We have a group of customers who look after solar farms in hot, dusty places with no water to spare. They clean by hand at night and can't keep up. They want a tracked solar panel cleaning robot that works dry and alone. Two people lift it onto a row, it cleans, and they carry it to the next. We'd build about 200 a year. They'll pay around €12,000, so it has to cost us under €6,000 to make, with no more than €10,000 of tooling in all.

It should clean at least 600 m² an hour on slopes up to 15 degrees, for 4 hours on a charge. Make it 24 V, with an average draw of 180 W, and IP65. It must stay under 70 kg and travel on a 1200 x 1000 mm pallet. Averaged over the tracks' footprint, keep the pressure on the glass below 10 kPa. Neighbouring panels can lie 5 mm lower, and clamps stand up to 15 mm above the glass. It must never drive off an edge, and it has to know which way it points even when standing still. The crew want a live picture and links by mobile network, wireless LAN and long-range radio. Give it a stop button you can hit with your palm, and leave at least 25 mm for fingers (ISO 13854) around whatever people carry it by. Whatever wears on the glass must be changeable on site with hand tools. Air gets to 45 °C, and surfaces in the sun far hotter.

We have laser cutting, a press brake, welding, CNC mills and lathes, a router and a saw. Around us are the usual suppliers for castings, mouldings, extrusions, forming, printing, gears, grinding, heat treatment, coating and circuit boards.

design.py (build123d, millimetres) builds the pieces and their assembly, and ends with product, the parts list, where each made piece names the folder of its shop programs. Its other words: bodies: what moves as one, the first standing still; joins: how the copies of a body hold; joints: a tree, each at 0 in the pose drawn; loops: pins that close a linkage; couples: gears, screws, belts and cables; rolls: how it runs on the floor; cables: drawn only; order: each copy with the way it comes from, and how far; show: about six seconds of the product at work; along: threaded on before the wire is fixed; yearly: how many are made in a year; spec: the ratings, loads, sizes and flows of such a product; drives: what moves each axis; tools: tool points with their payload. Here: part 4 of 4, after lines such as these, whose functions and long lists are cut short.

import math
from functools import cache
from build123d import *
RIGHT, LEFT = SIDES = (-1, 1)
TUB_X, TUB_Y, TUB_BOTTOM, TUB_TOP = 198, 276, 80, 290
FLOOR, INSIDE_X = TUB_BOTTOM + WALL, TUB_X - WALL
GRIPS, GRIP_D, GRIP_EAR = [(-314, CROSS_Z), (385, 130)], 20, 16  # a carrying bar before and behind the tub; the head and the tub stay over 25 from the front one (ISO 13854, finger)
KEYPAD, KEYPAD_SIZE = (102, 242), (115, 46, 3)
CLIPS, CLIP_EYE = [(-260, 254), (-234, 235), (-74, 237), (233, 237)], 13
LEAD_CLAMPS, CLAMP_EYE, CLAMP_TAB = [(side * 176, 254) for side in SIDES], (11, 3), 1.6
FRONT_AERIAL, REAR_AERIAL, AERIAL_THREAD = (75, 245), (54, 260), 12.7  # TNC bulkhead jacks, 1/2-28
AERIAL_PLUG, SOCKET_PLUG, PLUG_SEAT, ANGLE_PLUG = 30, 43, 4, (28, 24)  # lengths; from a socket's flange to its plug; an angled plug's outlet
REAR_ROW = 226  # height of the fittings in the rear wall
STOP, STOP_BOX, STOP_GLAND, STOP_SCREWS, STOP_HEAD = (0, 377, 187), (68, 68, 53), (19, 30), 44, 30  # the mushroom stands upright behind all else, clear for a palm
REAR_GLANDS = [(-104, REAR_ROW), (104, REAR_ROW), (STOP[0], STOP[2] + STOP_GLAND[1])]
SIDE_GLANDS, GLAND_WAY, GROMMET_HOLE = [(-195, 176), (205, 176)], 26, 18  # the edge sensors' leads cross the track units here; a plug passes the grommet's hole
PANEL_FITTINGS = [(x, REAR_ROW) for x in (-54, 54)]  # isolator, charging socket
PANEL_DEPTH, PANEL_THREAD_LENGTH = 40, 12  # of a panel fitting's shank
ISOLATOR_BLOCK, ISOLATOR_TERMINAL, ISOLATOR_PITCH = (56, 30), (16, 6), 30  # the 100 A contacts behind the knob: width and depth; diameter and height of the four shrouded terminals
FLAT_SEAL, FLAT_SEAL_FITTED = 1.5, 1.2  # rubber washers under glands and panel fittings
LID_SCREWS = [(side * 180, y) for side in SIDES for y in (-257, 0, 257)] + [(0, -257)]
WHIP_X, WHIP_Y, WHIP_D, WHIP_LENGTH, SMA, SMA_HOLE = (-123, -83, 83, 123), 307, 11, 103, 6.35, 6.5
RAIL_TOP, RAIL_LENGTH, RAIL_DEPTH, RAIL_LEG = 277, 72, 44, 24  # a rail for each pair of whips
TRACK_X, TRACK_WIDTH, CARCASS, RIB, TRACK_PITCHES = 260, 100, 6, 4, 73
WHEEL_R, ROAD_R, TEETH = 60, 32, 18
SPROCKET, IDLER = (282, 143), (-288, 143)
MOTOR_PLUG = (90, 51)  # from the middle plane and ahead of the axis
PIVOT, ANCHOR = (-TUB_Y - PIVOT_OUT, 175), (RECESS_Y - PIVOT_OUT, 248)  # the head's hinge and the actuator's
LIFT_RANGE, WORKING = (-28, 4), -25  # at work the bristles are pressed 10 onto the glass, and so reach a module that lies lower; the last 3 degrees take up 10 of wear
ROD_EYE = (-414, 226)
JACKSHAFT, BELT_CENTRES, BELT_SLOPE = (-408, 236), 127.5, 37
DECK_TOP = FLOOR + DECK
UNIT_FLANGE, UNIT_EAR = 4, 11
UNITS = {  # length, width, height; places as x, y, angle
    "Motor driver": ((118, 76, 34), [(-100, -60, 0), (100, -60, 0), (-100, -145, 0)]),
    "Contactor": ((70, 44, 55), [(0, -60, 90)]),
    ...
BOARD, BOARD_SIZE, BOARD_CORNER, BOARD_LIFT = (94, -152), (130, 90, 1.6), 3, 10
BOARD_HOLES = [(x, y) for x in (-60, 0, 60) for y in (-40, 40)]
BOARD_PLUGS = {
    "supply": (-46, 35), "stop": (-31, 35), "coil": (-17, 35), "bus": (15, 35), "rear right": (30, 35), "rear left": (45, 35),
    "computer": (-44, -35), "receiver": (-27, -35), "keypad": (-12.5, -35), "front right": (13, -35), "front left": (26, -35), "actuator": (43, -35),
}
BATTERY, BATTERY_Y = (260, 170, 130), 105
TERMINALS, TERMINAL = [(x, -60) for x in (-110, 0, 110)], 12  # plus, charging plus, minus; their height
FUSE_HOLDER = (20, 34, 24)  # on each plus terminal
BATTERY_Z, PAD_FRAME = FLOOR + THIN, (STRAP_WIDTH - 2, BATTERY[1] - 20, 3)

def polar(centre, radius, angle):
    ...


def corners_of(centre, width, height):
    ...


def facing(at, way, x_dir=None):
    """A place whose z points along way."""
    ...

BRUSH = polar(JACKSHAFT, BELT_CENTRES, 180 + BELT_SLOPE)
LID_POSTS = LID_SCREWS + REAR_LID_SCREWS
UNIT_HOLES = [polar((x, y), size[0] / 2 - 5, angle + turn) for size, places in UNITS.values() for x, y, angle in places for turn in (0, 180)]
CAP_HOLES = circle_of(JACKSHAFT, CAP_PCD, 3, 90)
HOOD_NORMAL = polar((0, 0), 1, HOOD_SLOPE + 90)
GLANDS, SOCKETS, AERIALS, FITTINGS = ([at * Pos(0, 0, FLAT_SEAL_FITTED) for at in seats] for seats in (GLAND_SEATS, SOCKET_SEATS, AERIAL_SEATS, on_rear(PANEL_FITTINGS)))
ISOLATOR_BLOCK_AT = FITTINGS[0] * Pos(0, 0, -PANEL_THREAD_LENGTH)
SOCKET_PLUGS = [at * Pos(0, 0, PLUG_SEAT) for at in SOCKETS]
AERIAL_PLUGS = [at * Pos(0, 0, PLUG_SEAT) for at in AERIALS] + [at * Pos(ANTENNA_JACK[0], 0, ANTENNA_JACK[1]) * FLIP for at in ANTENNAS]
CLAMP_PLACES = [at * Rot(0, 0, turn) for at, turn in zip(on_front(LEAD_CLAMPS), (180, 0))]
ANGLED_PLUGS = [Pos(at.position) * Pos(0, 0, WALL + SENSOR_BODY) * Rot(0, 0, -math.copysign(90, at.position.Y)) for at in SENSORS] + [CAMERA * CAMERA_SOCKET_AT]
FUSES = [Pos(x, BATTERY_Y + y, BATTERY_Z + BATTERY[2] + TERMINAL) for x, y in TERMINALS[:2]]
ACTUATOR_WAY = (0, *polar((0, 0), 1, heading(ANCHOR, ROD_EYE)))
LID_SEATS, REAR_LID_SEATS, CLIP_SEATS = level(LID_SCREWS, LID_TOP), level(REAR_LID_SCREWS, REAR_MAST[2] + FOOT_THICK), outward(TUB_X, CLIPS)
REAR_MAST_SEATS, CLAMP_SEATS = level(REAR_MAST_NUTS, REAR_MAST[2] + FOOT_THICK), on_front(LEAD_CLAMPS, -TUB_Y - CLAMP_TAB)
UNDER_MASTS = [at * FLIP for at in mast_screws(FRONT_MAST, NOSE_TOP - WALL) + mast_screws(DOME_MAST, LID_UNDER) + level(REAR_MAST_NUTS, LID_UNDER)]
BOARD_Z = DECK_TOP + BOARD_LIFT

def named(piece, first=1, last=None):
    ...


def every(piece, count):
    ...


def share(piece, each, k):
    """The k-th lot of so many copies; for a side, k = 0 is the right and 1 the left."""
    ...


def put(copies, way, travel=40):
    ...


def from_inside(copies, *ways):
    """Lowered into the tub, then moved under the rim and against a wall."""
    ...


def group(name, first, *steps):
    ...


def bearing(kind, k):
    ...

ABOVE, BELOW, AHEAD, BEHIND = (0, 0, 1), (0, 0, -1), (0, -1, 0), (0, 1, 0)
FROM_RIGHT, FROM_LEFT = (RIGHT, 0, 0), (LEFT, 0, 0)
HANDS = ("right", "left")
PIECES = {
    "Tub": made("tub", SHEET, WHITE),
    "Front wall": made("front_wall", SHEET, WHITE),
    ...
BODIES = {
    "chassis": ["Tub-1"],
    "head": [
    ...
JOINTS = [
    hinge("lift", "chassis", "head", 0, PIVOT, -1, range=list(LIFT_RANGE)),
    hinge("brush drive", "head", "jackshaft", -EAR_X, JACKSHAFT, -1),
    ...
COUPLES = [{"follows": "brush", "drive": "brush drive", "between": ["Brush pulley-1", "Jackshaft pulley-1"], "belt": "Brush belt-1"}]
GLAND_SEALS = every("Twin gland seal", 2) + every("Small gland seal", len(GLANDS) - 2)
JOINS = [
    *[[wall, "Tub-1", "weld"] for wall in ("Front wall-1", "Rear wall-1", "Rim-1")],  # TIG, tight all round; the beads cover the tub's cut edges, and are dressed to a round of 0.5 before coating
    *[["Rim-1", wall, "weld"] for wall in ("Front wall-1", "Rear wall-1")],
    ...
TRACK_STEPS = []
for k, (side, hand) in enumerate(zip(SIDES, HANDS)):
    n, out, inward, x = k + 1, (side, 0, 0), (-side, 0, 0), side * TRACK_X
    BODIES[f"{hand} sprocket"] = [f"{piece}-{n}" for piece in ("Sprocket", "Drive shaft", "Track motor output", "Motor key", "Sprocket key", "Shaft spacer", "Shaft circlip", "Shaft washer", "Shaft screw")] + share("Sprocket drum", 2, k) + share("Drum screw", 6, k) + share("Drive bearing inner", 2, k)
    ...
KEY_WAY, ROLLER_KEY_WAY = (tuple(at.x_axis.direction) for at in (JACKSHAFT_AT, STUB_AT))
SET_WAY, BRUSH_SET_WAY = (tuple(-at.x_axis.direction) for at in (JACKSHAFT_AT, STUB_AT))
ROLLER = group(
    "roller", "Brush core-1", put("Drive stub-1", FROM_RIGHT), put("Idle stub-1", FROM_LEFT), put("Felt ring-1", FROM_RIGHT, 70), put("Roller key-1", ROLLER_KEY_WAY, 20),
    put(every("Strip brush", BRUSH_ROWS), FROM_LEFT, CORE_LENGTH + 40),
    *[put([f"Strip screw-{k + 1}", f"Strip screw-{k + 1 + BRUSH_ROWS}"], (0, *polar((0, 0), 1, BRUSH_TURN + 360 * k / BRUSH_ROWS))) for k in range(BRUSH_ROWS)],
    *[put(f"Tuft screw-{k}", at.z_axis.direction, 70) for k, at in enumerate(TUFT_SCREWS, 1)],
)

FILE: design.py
HEAD_PARTS = [
    ROLLER,
    group("motor arm", "Motor arm-1", put("Pivot bush-1", FROM_RIGHT), put("Pivot bush-3", FROM_LEFT), put(["Brush motor-1", "Brush motor shaft-1"], FROM_LEFT)),
    group("stay arm", "Stay arm-1", put("Pivot bush-2", FROM_LEFT), put("Pivot bush-4", FROM_RIGHT)),
    group("stay", "Stay-1", put("Stay collar-1", FROM_RIGHT), put("Stay collar-2", FROM_LEFT)),
    group(
        "jackshaft", "Drive plate-1", put(bearing("Jackshaft", 1), FROM_LEFT), put("Bearing cap-1", FROM_LEFT), put(every("Cap screw", len(CAP_HOLES)), FROM_LEFT),
        put("Jackshaft-1", FROM_LEFT, 50), put("Jackshaft circlip-1", FROM_RIGHT), put("Motor boss-1", FROM_LEFT, 70), put(bearing("Boss", 1), FROM_LEFT, 50), put(["Output key-1", "Jackshaft key-1"], KEY_WAY, 20),
    ),
    group("belt drive", ["Jackshaft pulley-1", "Brush pulley-1"], {"put": ["Brush belt-1"], "in_place": "wound"}),  # the belt is laid round both pulleys before they go on
    *[group(f"{hand} end plate", f"End plate-{k + 1}", put(f"Brush boss-{k + 1}", (side, 0, 0)), put(share("Boss screw", 3, k), (-side, 0, 0)), put(bearing("Brush", k + 1), (side, 0, 0))) for k, (side, hand) in enumerate(zip(SIDES, HANDS))],
]
HEAD = group(
    "head", "Head beam-1", put("Hood-1", ABOVE, 60), put("@stay arm", BEHIND), put("Stay ear-1", BEHIND, 70), put(named("Beam screw", 5, 8), AHEAD),
    put("@stay", ABOVE), put("Stay screw-1", FROM_RIGHT), put("Stay screw-2", FROM_LEFT),
    put("@motor arm", BEHIND), put("Lift lug-1", BEHIND), put(named("Beam screw", 1, 4), AHEAD),
    put("@jackshaft", FROM_RIGHT, 60), put(every("Motor screw", 4), FROM_RIGHT), put(every("Drive plate screw", 2), BEHIND),  # the drive plate finds its place on the shaft, then is screwed tight
    {"put": ["@roller"], "path": [[70, 0, 0], [0, -100, -200]]},
    put("@belt drive", FROM_RIGHT, 60), put("Pulley screw-1", SET_WAY), put("Pulley screw-2", BRUSH_SET_WAY),
    put("Belt case-1", FROM_RIGHT, 60), put(every("Tie post", 2), FROM_RIGHT),
    *[step for k, (side, hand) in enumerate(zip(SIDES, HANDS)) for step in (put(f"@{hand} end plate", (side, 0, 0)), put(share("End screw", 2, k), (side, 0, 0)), put(f"Journal washer-{k + 1}", (side, 0, 0)), put(f"Journal screw-{k + 1}", (side, 0, 0)))],
    put(every("Tie screw", 2), FROM_RIGHT, 50), put(every("Hood screw", 4), (0, *HOOD_NORMAL)),
)


def side_glands(side, first, last):
    out = (side, 0, 0)
    return put(named("Gland washer", first, last), out), put(named("Gland", first, last), out), put(GLAND_SEALS[first - 1:last], out, 15), from_inside(named("Gland nut", first, last), (-side, 0, 0))


WASHERS = every("Sealing washer", len(REAR_LID_SEATS + CLIP_SEATS + UNDER_MASTS + CLAMP_SEATS))
LID_WASHERS, CLIP_WASHERS, MAST_WASHERS = WASHERS[:2], WASHERS[2:2 + len(CLIP_SEATS)], WASHERS[2 + len(CLIP_SEATS):]  # the last two are the lead clamps'
ORDER = [
    {"put": ["Tub-1"]},
    group("front wall", "Front wall-1", put("Actuator recess-1", BEHIND)),
    group("rim", "Rim-1", put(every("Lid standoff", len(LID_POSTS)), BELOW, 15)),
    put("@front wall", AHEAD), put("Rear wall-1", BEHIND, 80), put("@rim", ABOVE), put("Mast bracket-1", AHEAD), put([*every("Whip rail", 2), "Stop bracket-1"], BEHIND),
    *[group(f"mast {k}", f"Mast foot-{k}", put(f"Mast tube-{k}", ABOVE), *([put(every("Mast gusset", 4), ABOVE, 70)] if k == 3 else []), put(f"Mast stud-{k}", ABOVE)) for k in (1, 2, 3)],
    *[{"put": [f"Track motor-{k}", f"Track motor output-{k}"], "path": [[-side * 5, 0, 0], [0, -120, 0], [-side * 25, 0, 0], [0, 0, 220]]} for k, side in enumerate(SIDES, 1)],
    put(every("Cross member", 3), BELOW),
    put(every("Gland washer", 3), BEHIND), put(every("Gland", 3), BEHIND), put(GLAND_SEALS[:3], BEHIND, 15), from_inside(every("Gland nut", 3), AHEAD),
    put(["Stop box-1", "Stop button-1"], ABOVE), put(every("Stop screw", 4), BELOW),
    *side_glands(RIGHT, 4, 5), *side_glands(LEFT, 6, 7),
    *TRACK_STEPS,
    put("@mast 1", ABOVE), put(MAST_WASHERS[:4], ABOVE), put(named("Mast screw", 1, 4), ABOVE), put(named("Mast washer", 1, 4), BELOW, 20), put(named("Mast nut", 1, 4), BELOW, 20),
    group("lift unit", "Pivot bracket-3", put(["Actuator-1", "Actuator rod-1"], ACTUATOR_WAY), put("Pivot pin-3", FROM_LEFT, 45), put("Pivot clip-3", ABOVE, 18)),
    put(every("Pivot bracket", 2), AHEAD), {"put": ["@lift unit"], "path": [[0, -1, 0], [0, 0, -8], [0, -110, 0]]}, from_inside(every("Bracket screw", 12), BEHIND),
    *[step for k, side in enumerate(SIDES) for step in (put(share("Vent cowl", 2, k), (side, 0, 0)), from_inside(share("Cowl screw", 2, 2 * k), (-side, 0, 0)), from_inside(share("Cowl screw", 2, 2 * k + 1), (-side, 0, 0), AHEAD))],
    *[from_inside([clip], (-side, 0, 0), AHEAD if y > 0 else BEHIND) for k, side in enumerate(SIDES) for clip, (y, _) in zip(share("Cable clip", len(CLIPS), k), CLIPS)],
    *[put(copies, (side, 0, 0)) for k, side in enumerate(SIDES) for copies in (CLIP_WASHERS[k * len(CLIPS):][:len(CLIPS)], share("Clip screw", len(CLIPS), k))],
    *[from_inside([f"Vent patch-{2 * k + j + 1}"], (-side, 0, 0), way) for k, side in enumerate(SIDES) for j, way in enumerate((BEHIND, AHEAD))],
    put(["Keypad-1", "Rating plate-1"], FROM_RIGHT),
    put([*every("Panel gasket", 2), "Aerial gasket-2"], BEHIND),
    put(["Isolator-1", "Charging socket-1", "Aerial socket-2"], BEHIND, 50), from_inside(every("Panel nut", 2), AHEAD), from_inside(["Aerial nut-2"], AHEAD), from_inside(["Isolator block-1"], AHEAD),
    put([*named("Gland washer", len(GLANDS) + 1, len(GLANDS) + len(SOCKETS)), "Aerial gasket-1"], AHEAD, 15), put([*every("Signal socket", 3), "Power socket-1", "Aerial socket-1"], AHEAD, 20), from_inside(["Aerial nut-1"], BEHIND),
    put(every("Lead clamp", 2), AHEAD), put(MAST_WASHERS[-2:], AHEAD), put(every("Clamp screw", 2), AHEAD),
    put(every("Whip antenna", 4), ABOVE), put(every("Whip nut", 4), BELOW, 10),
    group(
        "deck", "Deck-1", put(every("Board standoff", len(BOARD_HOLES)), BELOW), put("Controller board-1", ABOVE), put(every("Board screw", len(BOARD_HOLES)), ABOVE),
        put([*every("Motor driver", 3), "Contactor-1", "Logic fuse holder-1", "Computer-1", "Receiver-1"], ABOVE), put(every("Unit screw", len(UNIT_HOLES)), ABOVE),
    ),
    {"put": ["@deck"], "path": [[0, 0, 10], [0, 30, 0], [0, 0, 220]]}, put(every("Deck screw", 4), ABOVE),
    put("Battery tray-1", ABOVE, 220), put("Battery-1", ABOVE, 220),
    *[step for k in (1, 2) for step in (group(f"strap {k}", f"Battery strap-{k}", put(f"Battery pad-{k}", BELOW, 140)), put(f"@strap {k}", ABOVE, 220))],
    put(every("Strap screw", 4), ABOVE), put(["Fuse holder-1", "Charging fuse holder-1"], ABOVE, 80), put(every("Terminal screw", 2), ABOVE, 80),
    *HEAD_PARTS, HEAD, put("@head", AHEAD, 80),
    put("Pivot pin-1", FROM_LEFT, 45), put("Pivot pin-2", FROM_RIGHT, 45), put(every("Pivot clip", 2), AHEAD, 18), put("Rod pin-1", FROM_LEFT), put("Rod clip-1", ABOVE, 15),
    group(
        "lid", "Lid-1", put("Lid gasket-1", BELOW), put("Top panel-1", ABOVE), put("@mast 2", ABOVE), put("@mast 3", ABOVE),
        put(MAST_WASHERS[4:-2], ABOVE), put(named("Mast screw", 5, 8) + every("Rear mast screw", 2), ABOVE), put(named("Mast washer", 5, 10), BELOW), put(named("Mast nut", 5, 10), BELOW),
    ),
    put("@lid", ABOVE, 120), put(LID_WASHERS, ABOVE), put(every("Rear lid screw", 2), ABOVE), put(every("Lid washer", len(LID_SCREWS)), ABOVE, 100), put(every("Lid screw", len(LID_SCREWS)), ABOVE),
    *[put([f"Antenna base-{k}", f"Antenna radome-{k}"], ABOVE) for k in (1, 2)], put("Dome camera-1", ABOVE),
    put([*every("Signal plug", 3), "Power plug-1", "Aerial plug-1"], AHEAD, 15), put("Aerial plug-2", BEHIND, 15), put(named("Aerial plug", 3, 4), BELOW, 15), put("Angled plug-5", ANGLED_PLUGS[-1].z_axis.direction, 15),
]

BEND = 3.2  # the cables' bend radius, in diameters


def cable(d, *corners, start="chassis"):
    """A cable through corners, each rounded; its first end is fast to the body start."""
    corners = [Vector(c) for c in corners]
    ways = [(b - a).normalized() for a, b in zip(corners, corners[1:])]
    points = [(corners[0], ways[0])]
    for corner, before, after in zip(corners[1:], ways, ways[1:]):
        setback = BEND * d * math.tan(math.radians(before.get_angle(after)) / 2)
        points += [(corner - before * setback, before), (corner + after * setback, after)]
    points.append((corners[-1], ways[-1]))
    return {"d": d, "finish": "black rubber", "through": [["chassis" if k else start, [round(v, 2) for v in p], [round(v, 3) for v in way]] for k, (p, way) in enumerate(points)]}


def down_to(end, z):
    return (*end[:2], z), end


def hop(d, start, z, end):
    """Up from one socket, across at the height z and down to another."""
    return cable(d, *down_to(start, z)[::-1], *down_to(end, z))


def socket(unit, k, dx=0, dy=0, copy=0):
    """A point on a unit's socket -1, 0 or 1."""
    (length, _, height), places = UNITS[unit]
    x, y = polar(places[copy], k * (length - 2 * UNIT_EAR) / 3, places[copy][2])
    return (x + dx, y + dy, DECK_TOP + height)


def plug(name, dx=0):
    x, y = BOARD_PLUGS[name]
    return (BOARD[0] + x + dx, BOARD[1] + y, BOARD_Z + BOARD_SIZE[2])


def at_point(place, x=0, y=0, z=0):
    return tuple((place * Pos(x, y, z)).position)


def into_plug(place, length, straight):
    """The last corner of a lead and its end in a straight plug."""
    return at_point(place, z=length + straight), at_point(place, z=length)


def pigtail(place, length, straight):
    """The start of a socket's lead inside the tub and its first corner."""
    return at_point(place, z=-length), at_point(place, z=-length - straight)


def from_angled_plug(k, straight):
    return [at_point(ANGLED_PLUGS[k], ANGLE_PLUG[0] + x, 0, ANGLE_PLUG[1]) for x in (0, straight)]


def in_clamp(k, *heights):
    return [(*at_point(CLAMP_PLACES[k], CLAMP_EYE[0], 0, CLAMP_EYE[1])[:2], z) for z in heights]


def along_wall(side, dx, dz, clips):
    """Forward through so many of the two middle clips on a side wall."""
    return [(side * (INSIDE_X - CLIP_EYE) + dx, y + dy, z + dz) for (y, z), dy in [(CLIPS[2], 200), (CLIPS[2], -30), (CLIPS[1], 40), (CLIPS[1], -18)][:2 * clips]]


def whip_lead(x, end, z):
    side, hand = math.copysign(1, x), math.copysign(1, x - math.copysign(REAR_GLANDS[1][0], x))
    gland = side * REAR_GLANDS[1][0] + 2 * hand
    outside = [(x, WHIP_Y, RAIL_TOP - 10), (x, WHIP_Y, 254), (gland, 336, 246), (gland, 336, REAR_ROW)]
    run, turn = along_wall(side, 1.8 * hand, 1.8, 2), CLIPS[-1][0] + 20 + 2 * hand * side
    x, _, low = run[-1]
    return cable(3, *outside, (gland, turn, REAR_ROW), (x, turn, run[0][2]), *run[1:-1], (x, CLIPS[0][0], low), (x, CLIPS[0][0], z), *down_to(end, z))


def sensor_lead(k, *inside):
    """Along the outer plate, through its grommet, and straight across under the top run to a gland in the tub."""
    side, (y, z) = SIDES[k // 2], SIDE_GLANDS[k % 2]
    start = from_angled_plug(k, 0)[0]
    return cable(4, start, (start[0], y, z), (side * 165, y, z), *inside)


def rear_sensor_lead(k, end):
    side = SIDES[k // 2]
    return sensor_lead(k, (side * 165, SIDE_GLANDS[1][0] - 20, 218), *along_wall(side, 0, -2.3, 1), (side * 165, -110, 233), *down_to(end, 233))


def track_motor_lead(side, driver):
    x, y, z = side * MOTOR_PLUG[0], SPROCKET[0] - MOTOR_PLUG[1], SPROCKET[1]
    return cable(9, (x, y, z), (x, y - 31, z), (side * 162, y - 31, z), (side * 162, 10, 153), *down_to(socket("Motor driver", side, copy=driver), 153))


PANEL_BACK = TUB_Y + FLAT_SEAL_FITTED - PANEL_DEPTH
ISOLATOR_X, CHARGER_X = (x for x, _ in PANEL_FITTINGS)
MINUS = (TERMINALS[2][0], BATTERY_Y + TERMINALS[2][1], BATTERY_Z + BATTERY[2] + TERMINAL)
FUSED_PLUS, FUSED_CHARGE = (at_point(at, 0, 10 + FUSE_HOLDER[1], FUSE_HOLDER[2] - 6) for at in FUSES)
ISOLATOR_BACK = ISOLATOR_BLOCK_AT.position.Y - ISOLATOR_BLOCK[1] - ISOLATOR_TERMINAL[1]
CHARGE_IN, MAIN_IN, CHARGE_OUT, MAIN_OUT = [(x, ISOLATOR_BACK, z) for x, z in corners_of(PANEL_FITTINGS[0], ISOLATOR_PITCH, ISOLATOR_PITCH)]  # the isolator's main pole lies above its second
CHARGER_Z = REAR_ROW + 7
STOP_LEAD = (STOP[0], STOP[1] - STOP_BOX[1] / 2 - STOP_GLAND[0], STOP[2] + STOP_GLAND[1])
ACTUATOR_LEAD = at_point(facing((0, *ANCHOR), ACTUATOR_WAY), -16, -34, 58)
MOTOR_BACK = JACKSHAFT[0] + 28

# Supply rails
#   Battery, 25.6 V 36 Ah: 60 A fuse on its plus terminal, 100 A isolator, then the contactor's input (10 mm2 cores).
#   Charging, 29.2 V 10 A: from the 15 A socket through the isolator's second pole to a 15 A fuse on the pack's charging terminal, and back from its minus (2.5 mm2). With the isolator off the socket is dead.
#   Drive rail, 25.6 V, 27 A at rated and 55 A at peak torque: from the two-pole 80 A contactor to the three motor drivers (2 x 6 mm2 each way, 34 A at most).
#   Logic rail, 25.6 V: tapped before the contactor in 10 mm2, through a 7.5 A fuse that guards the 1.3 mm2 lead and its 10 A plug. The board has a 5 A fuse, and makes 12 V 2 A and 5 V 1 A.
# Drivers and inputs
#   Track motors, 10.4 A rated and 21 A peak, with brakes and encoders: drivers 1 and 2 (30 A peak), one hybrid cable each. The brakes close when the drive rail drops.
#   Brush motor, 6.3 A rated and 13 A peak: driver 3, through the 16 A power socket; its Hall sensors through a signal socket.
#   All three drivers hang on the board's RS-485 bus. Its transceiver is isolated, so the bus's ground is the drivers' switched minus and bridges neither pole of the contactor.
#   Actuator, 2 A, with limit switches and a Hall sensor: the board's DRV8871 bridge and a pulse input, through a signal socket.
#   Stop button: opens the rail that feeds the contactor's coil and the actuator's bridge. The board's MOSFET, in series with the coil, is the watchdog's.
#   Four edge sensors, 12 V: four inputs of the board. Keypad, 5 V: the board's I2C port.
#   Inside the tub the leads are laced together with ties, which aren't drawn
#   Computer, 12 V, and receiver, 5 V: fed by the board, with serial lines. The camera (signal socket) and four whips go to the computer, both survey antennas (TNC sockets) to the receiver.
CABLES = [
    cable(7, FUSED_PLUS, (FUSED_PLUS[0], 130, FUSED_PLUS[2]), (MAIN_IN[0], 170, MAIN_IN[2]), MAIN_IN),
    cable(7, MAIN_OUT, (MAIN_OUT[0], 150, MAIN_OUT[2]), *down_to(socket("Contactor", 1, -8, 3.5), 240)),
    hop(7, MINUS, 252, socket("Contactor", 1)),
    cable(4, FUSED_CHARGE, (0, 110, FUSED_CHARGE[2]), (ISOLATOR_X, 160, 228), (CHARGE_IN[0], 192, 228), (CHARGE_IN[0], 212, CHARGE_IN[2]), CHARGE_IN),
    cable(4, CHARGE_OUT, (CHARGE_OUT[0], 208, CHARGE_OUT[2]), (10, 208, CHARGE_OUT[2]), (CHARGER_X - 3, 208, CHARGER_Z), (CHARGER_X - 3, PANEL_BACK, CHARGER_Z)),
    cable(4, (CHARGER_X + 3, PANEL_BACK, CHARGER_Z), (CHARGER_X + 3, 200, CHARGER_Z), (MINUS[0], 100, 246), *down_to((MINUS[0], MINUS[1] + 6, MINUS[2]), 246)),
    hop(9, socket("Contactor", -1, -6), 175, socket("Motor driver", 1, 0, 6)),
    hop(9, socket("Contactor", -1, 6), 175, socket("Motor driver", -1, copy=1)),
    hop(9, socket("Motor driver", 1, 0, -6), 153, socket("Motor driver", 1, copy=2)),
    hop(7, socket("Contactor", 1, -8, -3.5), 208, socket("Logic fuse holder", -1)),
    hop(4, socket("Logic fuse holder", 1), 160, plug("supply", -2)),
    hop(4, socket("Contactor", 1, 8), 212, plug("supply", 2)),
    hop(4, socket("Contactor", 0), 188, plug("coil")),
    cable(4, STOP_LEAD, (STOP[0], 240, STOP_LEAD[2]), (STOP[0], 200, REAR_ROW), *down_to(plug("stop"), REAR_ROW)),
    hop(4, plug("bus"), 140, socket("Motor driver", 0, 6, copy=1)),
    hop(4, socket("Motor driver", 0, -6, copy=1), 196, socket("Motor driver", 0, 6)),
    hop(4, socket("Motor driver", 0, -6), 140, socket("Motor driver", 0, copy=2)),
    hop(5, socket("Computer", 1, 6), 140, plug("computer")),
    hop(4, socket("Receiver", -1), 130, plug("receiver")),
    track_motor_lead(RIGHT, 0),
    track_motor_lead(LEFT, 1),
    cable(4, (-TUB_X, KEYPAD[0], KEYPAD[1] + 1.5), (-150, KEYPAD[0], KEYPAD[1] + 1.5), (-150, -172, 210), *down_to(plug("keypad"), 210)),
    sensor_lead(0, (-140, -184, 200), (60, -200, 200), *down_to(plug("front right"), 200)),
    sensor_lead(2, (134, -203, SIDE_GLANDS[0][1]), *down_to(plug("front left"), SIDE_GLANDS[0][1])),
    rear_sensor_lead(1, plug("rear right")),
    rear_sensor_lead(3, plug("rear left")),
    *[whip_lead(x, socket("Computer", k, dx), z) for x, (k, dx, z) in zip(WHIP_X, ((-1, 1, 282), (-1, 8, 272), (0, 6, 272), (0, -6, 282)))],
    cable(4, *into_plug(AERIAL_PLUGS[3], AERIAL_PLUG, 40)[::-1], (REAR_AERIAL[0], 335, 320), *into_plug(AERIAL_PLUGS[1], AERIAL_PLUG, 24)),
    cable(4, *pigtail(AERIALS[1], 12, 40), (100, 190, 272), (100, 60, 272), *down_to(socket("Receiver", 1), 262)),
    cable(4, *into_plug(AERIAL_PLUGS[2], AERIAL_PLUG, 8)[::-1], (46, -330, 298), (46, -336, 212), (112, -336, 200), (112, -352, 240), *into_plug(AERIAL_PLUGS[0], AERIAL_PLUG, 36)),
    cable(4, *pigtail(AERIALS[0], 12, 16), *down_to(socket("Receiver", 0), 215)),
    cable(4, *from_angled_plug(4, 44), (178, -282, 312), (186, -322, 312), (186, -322, 274), *in_clamp(1, 274, 205), (180, -345, 200), *into_plug(SOCKET_PLUGS[2], SOCKET_PLUG, 24)),
    cable(4, *pigtail(SOCKETS[2], 8, 40), (100, -205, 160), *down_to(socket("Computer", 1, -6), 160)),
    cable(5, ACTUATOR_LEAD, (-50, *ACTUATOR_LEAD[1:]), (-95, -310, 185), (-75, -350, 200), *into_plug(SOCKET_PLUGS[1], SOCKET_PLUG, 24), start="actuator"),
    cable(5, *pigtail(SOCKETS[1], 8, 50), (-40, -172, 232), (110, -172, 232), *down_to(plug("actuator"), 225)),
    cable(6, (-32, MOTOR_BACK, JACKSHAFT[1]), (-32, -358, JACKSHAFT[1]), (-32, -358, 284), (-80, -364, 296), *into_plug(SOCKET_PLUGS[3], SOCKET_PLUG, 40), start="head"),
    cable(6, *pigtail(SOCKETS[3], 8, 24), (-130, -212, 205), *down_to(socket("Motor driver", -1, copy=2), 160)),
    cable(4, (-46, MOTOR_BACK, JACKSHAFT[1]), (-46, -362, JACKSHAFT[1]), (-90, -340, 280), (-186, -335, 274), *in_clamp(0, 274, 205), (-175, -345, 200), *into_plug(SOCKET_PLUGS[0], SOCKET_PLUG, 24), start="head"),
    cable(4, *pigtail(SOCKETS[0], 8, 40), (-146, -190, 140), *down_to(socket("Motor driver", -1, -8, -8, copy=2), 140)),
]

TRACK_PEAK, BRUSH_PEAK = 54, 7  # N m
RUN = 500
RUN_TURN = math.degrees(RUN / (WHEEL_R + CARCASS / 2))

product = {
    "name": "Tracked solar panel cleaning robot",
    "yearly": 200,
    "pieces": PIECES,
    "bodies": BODIES,
    "joins": JOINS,
    "joints": JOINTS,
    "loops": [{"between": ["actuator rod", "head"], "at": [0, *ROD_EYE], "axis": [1, 0, 0]}],  # the pin lies in a slot, at the end where the head's weight keeps it
    "couples": COUPLES,
    "rolls": {"along": [0, -1, 0], "wheels": []},
    "drives": [
        *[{"joint": f"{hand} track", "by": [f"Track motor-{k}", f"Track motor output-{k}"], "rated": 27, "peak": TRACK_PEAK, "speed": 300, "brake": True} for k, hand in enumerate(HANDS, 1)],
        {"joint": "lift", "by": ["Actuator-1", "Actuator rod-1"], "rated": 37, "peak": 37, "speed": 8, "brake": True},  # 750 N on a lever of 50 or more; no brake, the lead screw locks itself
        {"joint": "brush drive", "by": ["Brush motor-1", "Brush motor shaft-1"], "rated": 3.4, "peak": BRUSH_PEAK, "speed": 1800, "brake": False},
    ],
    "tools": [{"on": "Brush core-1", "at": [0, *BRUSH], "payload_kg": 0}],
    "cables": CABLES,
    "order": ORDER,
    "show": [
        {"move": {"lift": WORKING, "brush drive": 540}, "seconds": 1.5},
        {"move": {"roll": RUN, "right track": RUN_TURN, "left track": RUN_TURN, "brush drive": 2700}, "seconds": 2.5, "steady": True},
        {"move": {"lift": LIFT_RANGE[1], "brush drive": 3240}, "seconds": 1.2},
        {"move": {"roll": 0, "right track": 0, "left track": 0, "lift": 0}, "seconds": 1.8},
    ],
    "spec": {
        "grams": 63000,
        "volts": 24, "watts": 180, "ip": 65, "run_hours": 4,
        "loads": [*[{"joint": f"{hand} track", "newton_metres": TRACK_PEAK} for hand in HANDS], {"joint": "brush drive", "newton_metres": BRUSH_PEAK}, *[{"on": bar, "newtons": 330, "way": list(ABOVE), "at": [0, *at]} for bar, at in zip(every("Carrying bar", 2), GRIPS)]],
    },
}
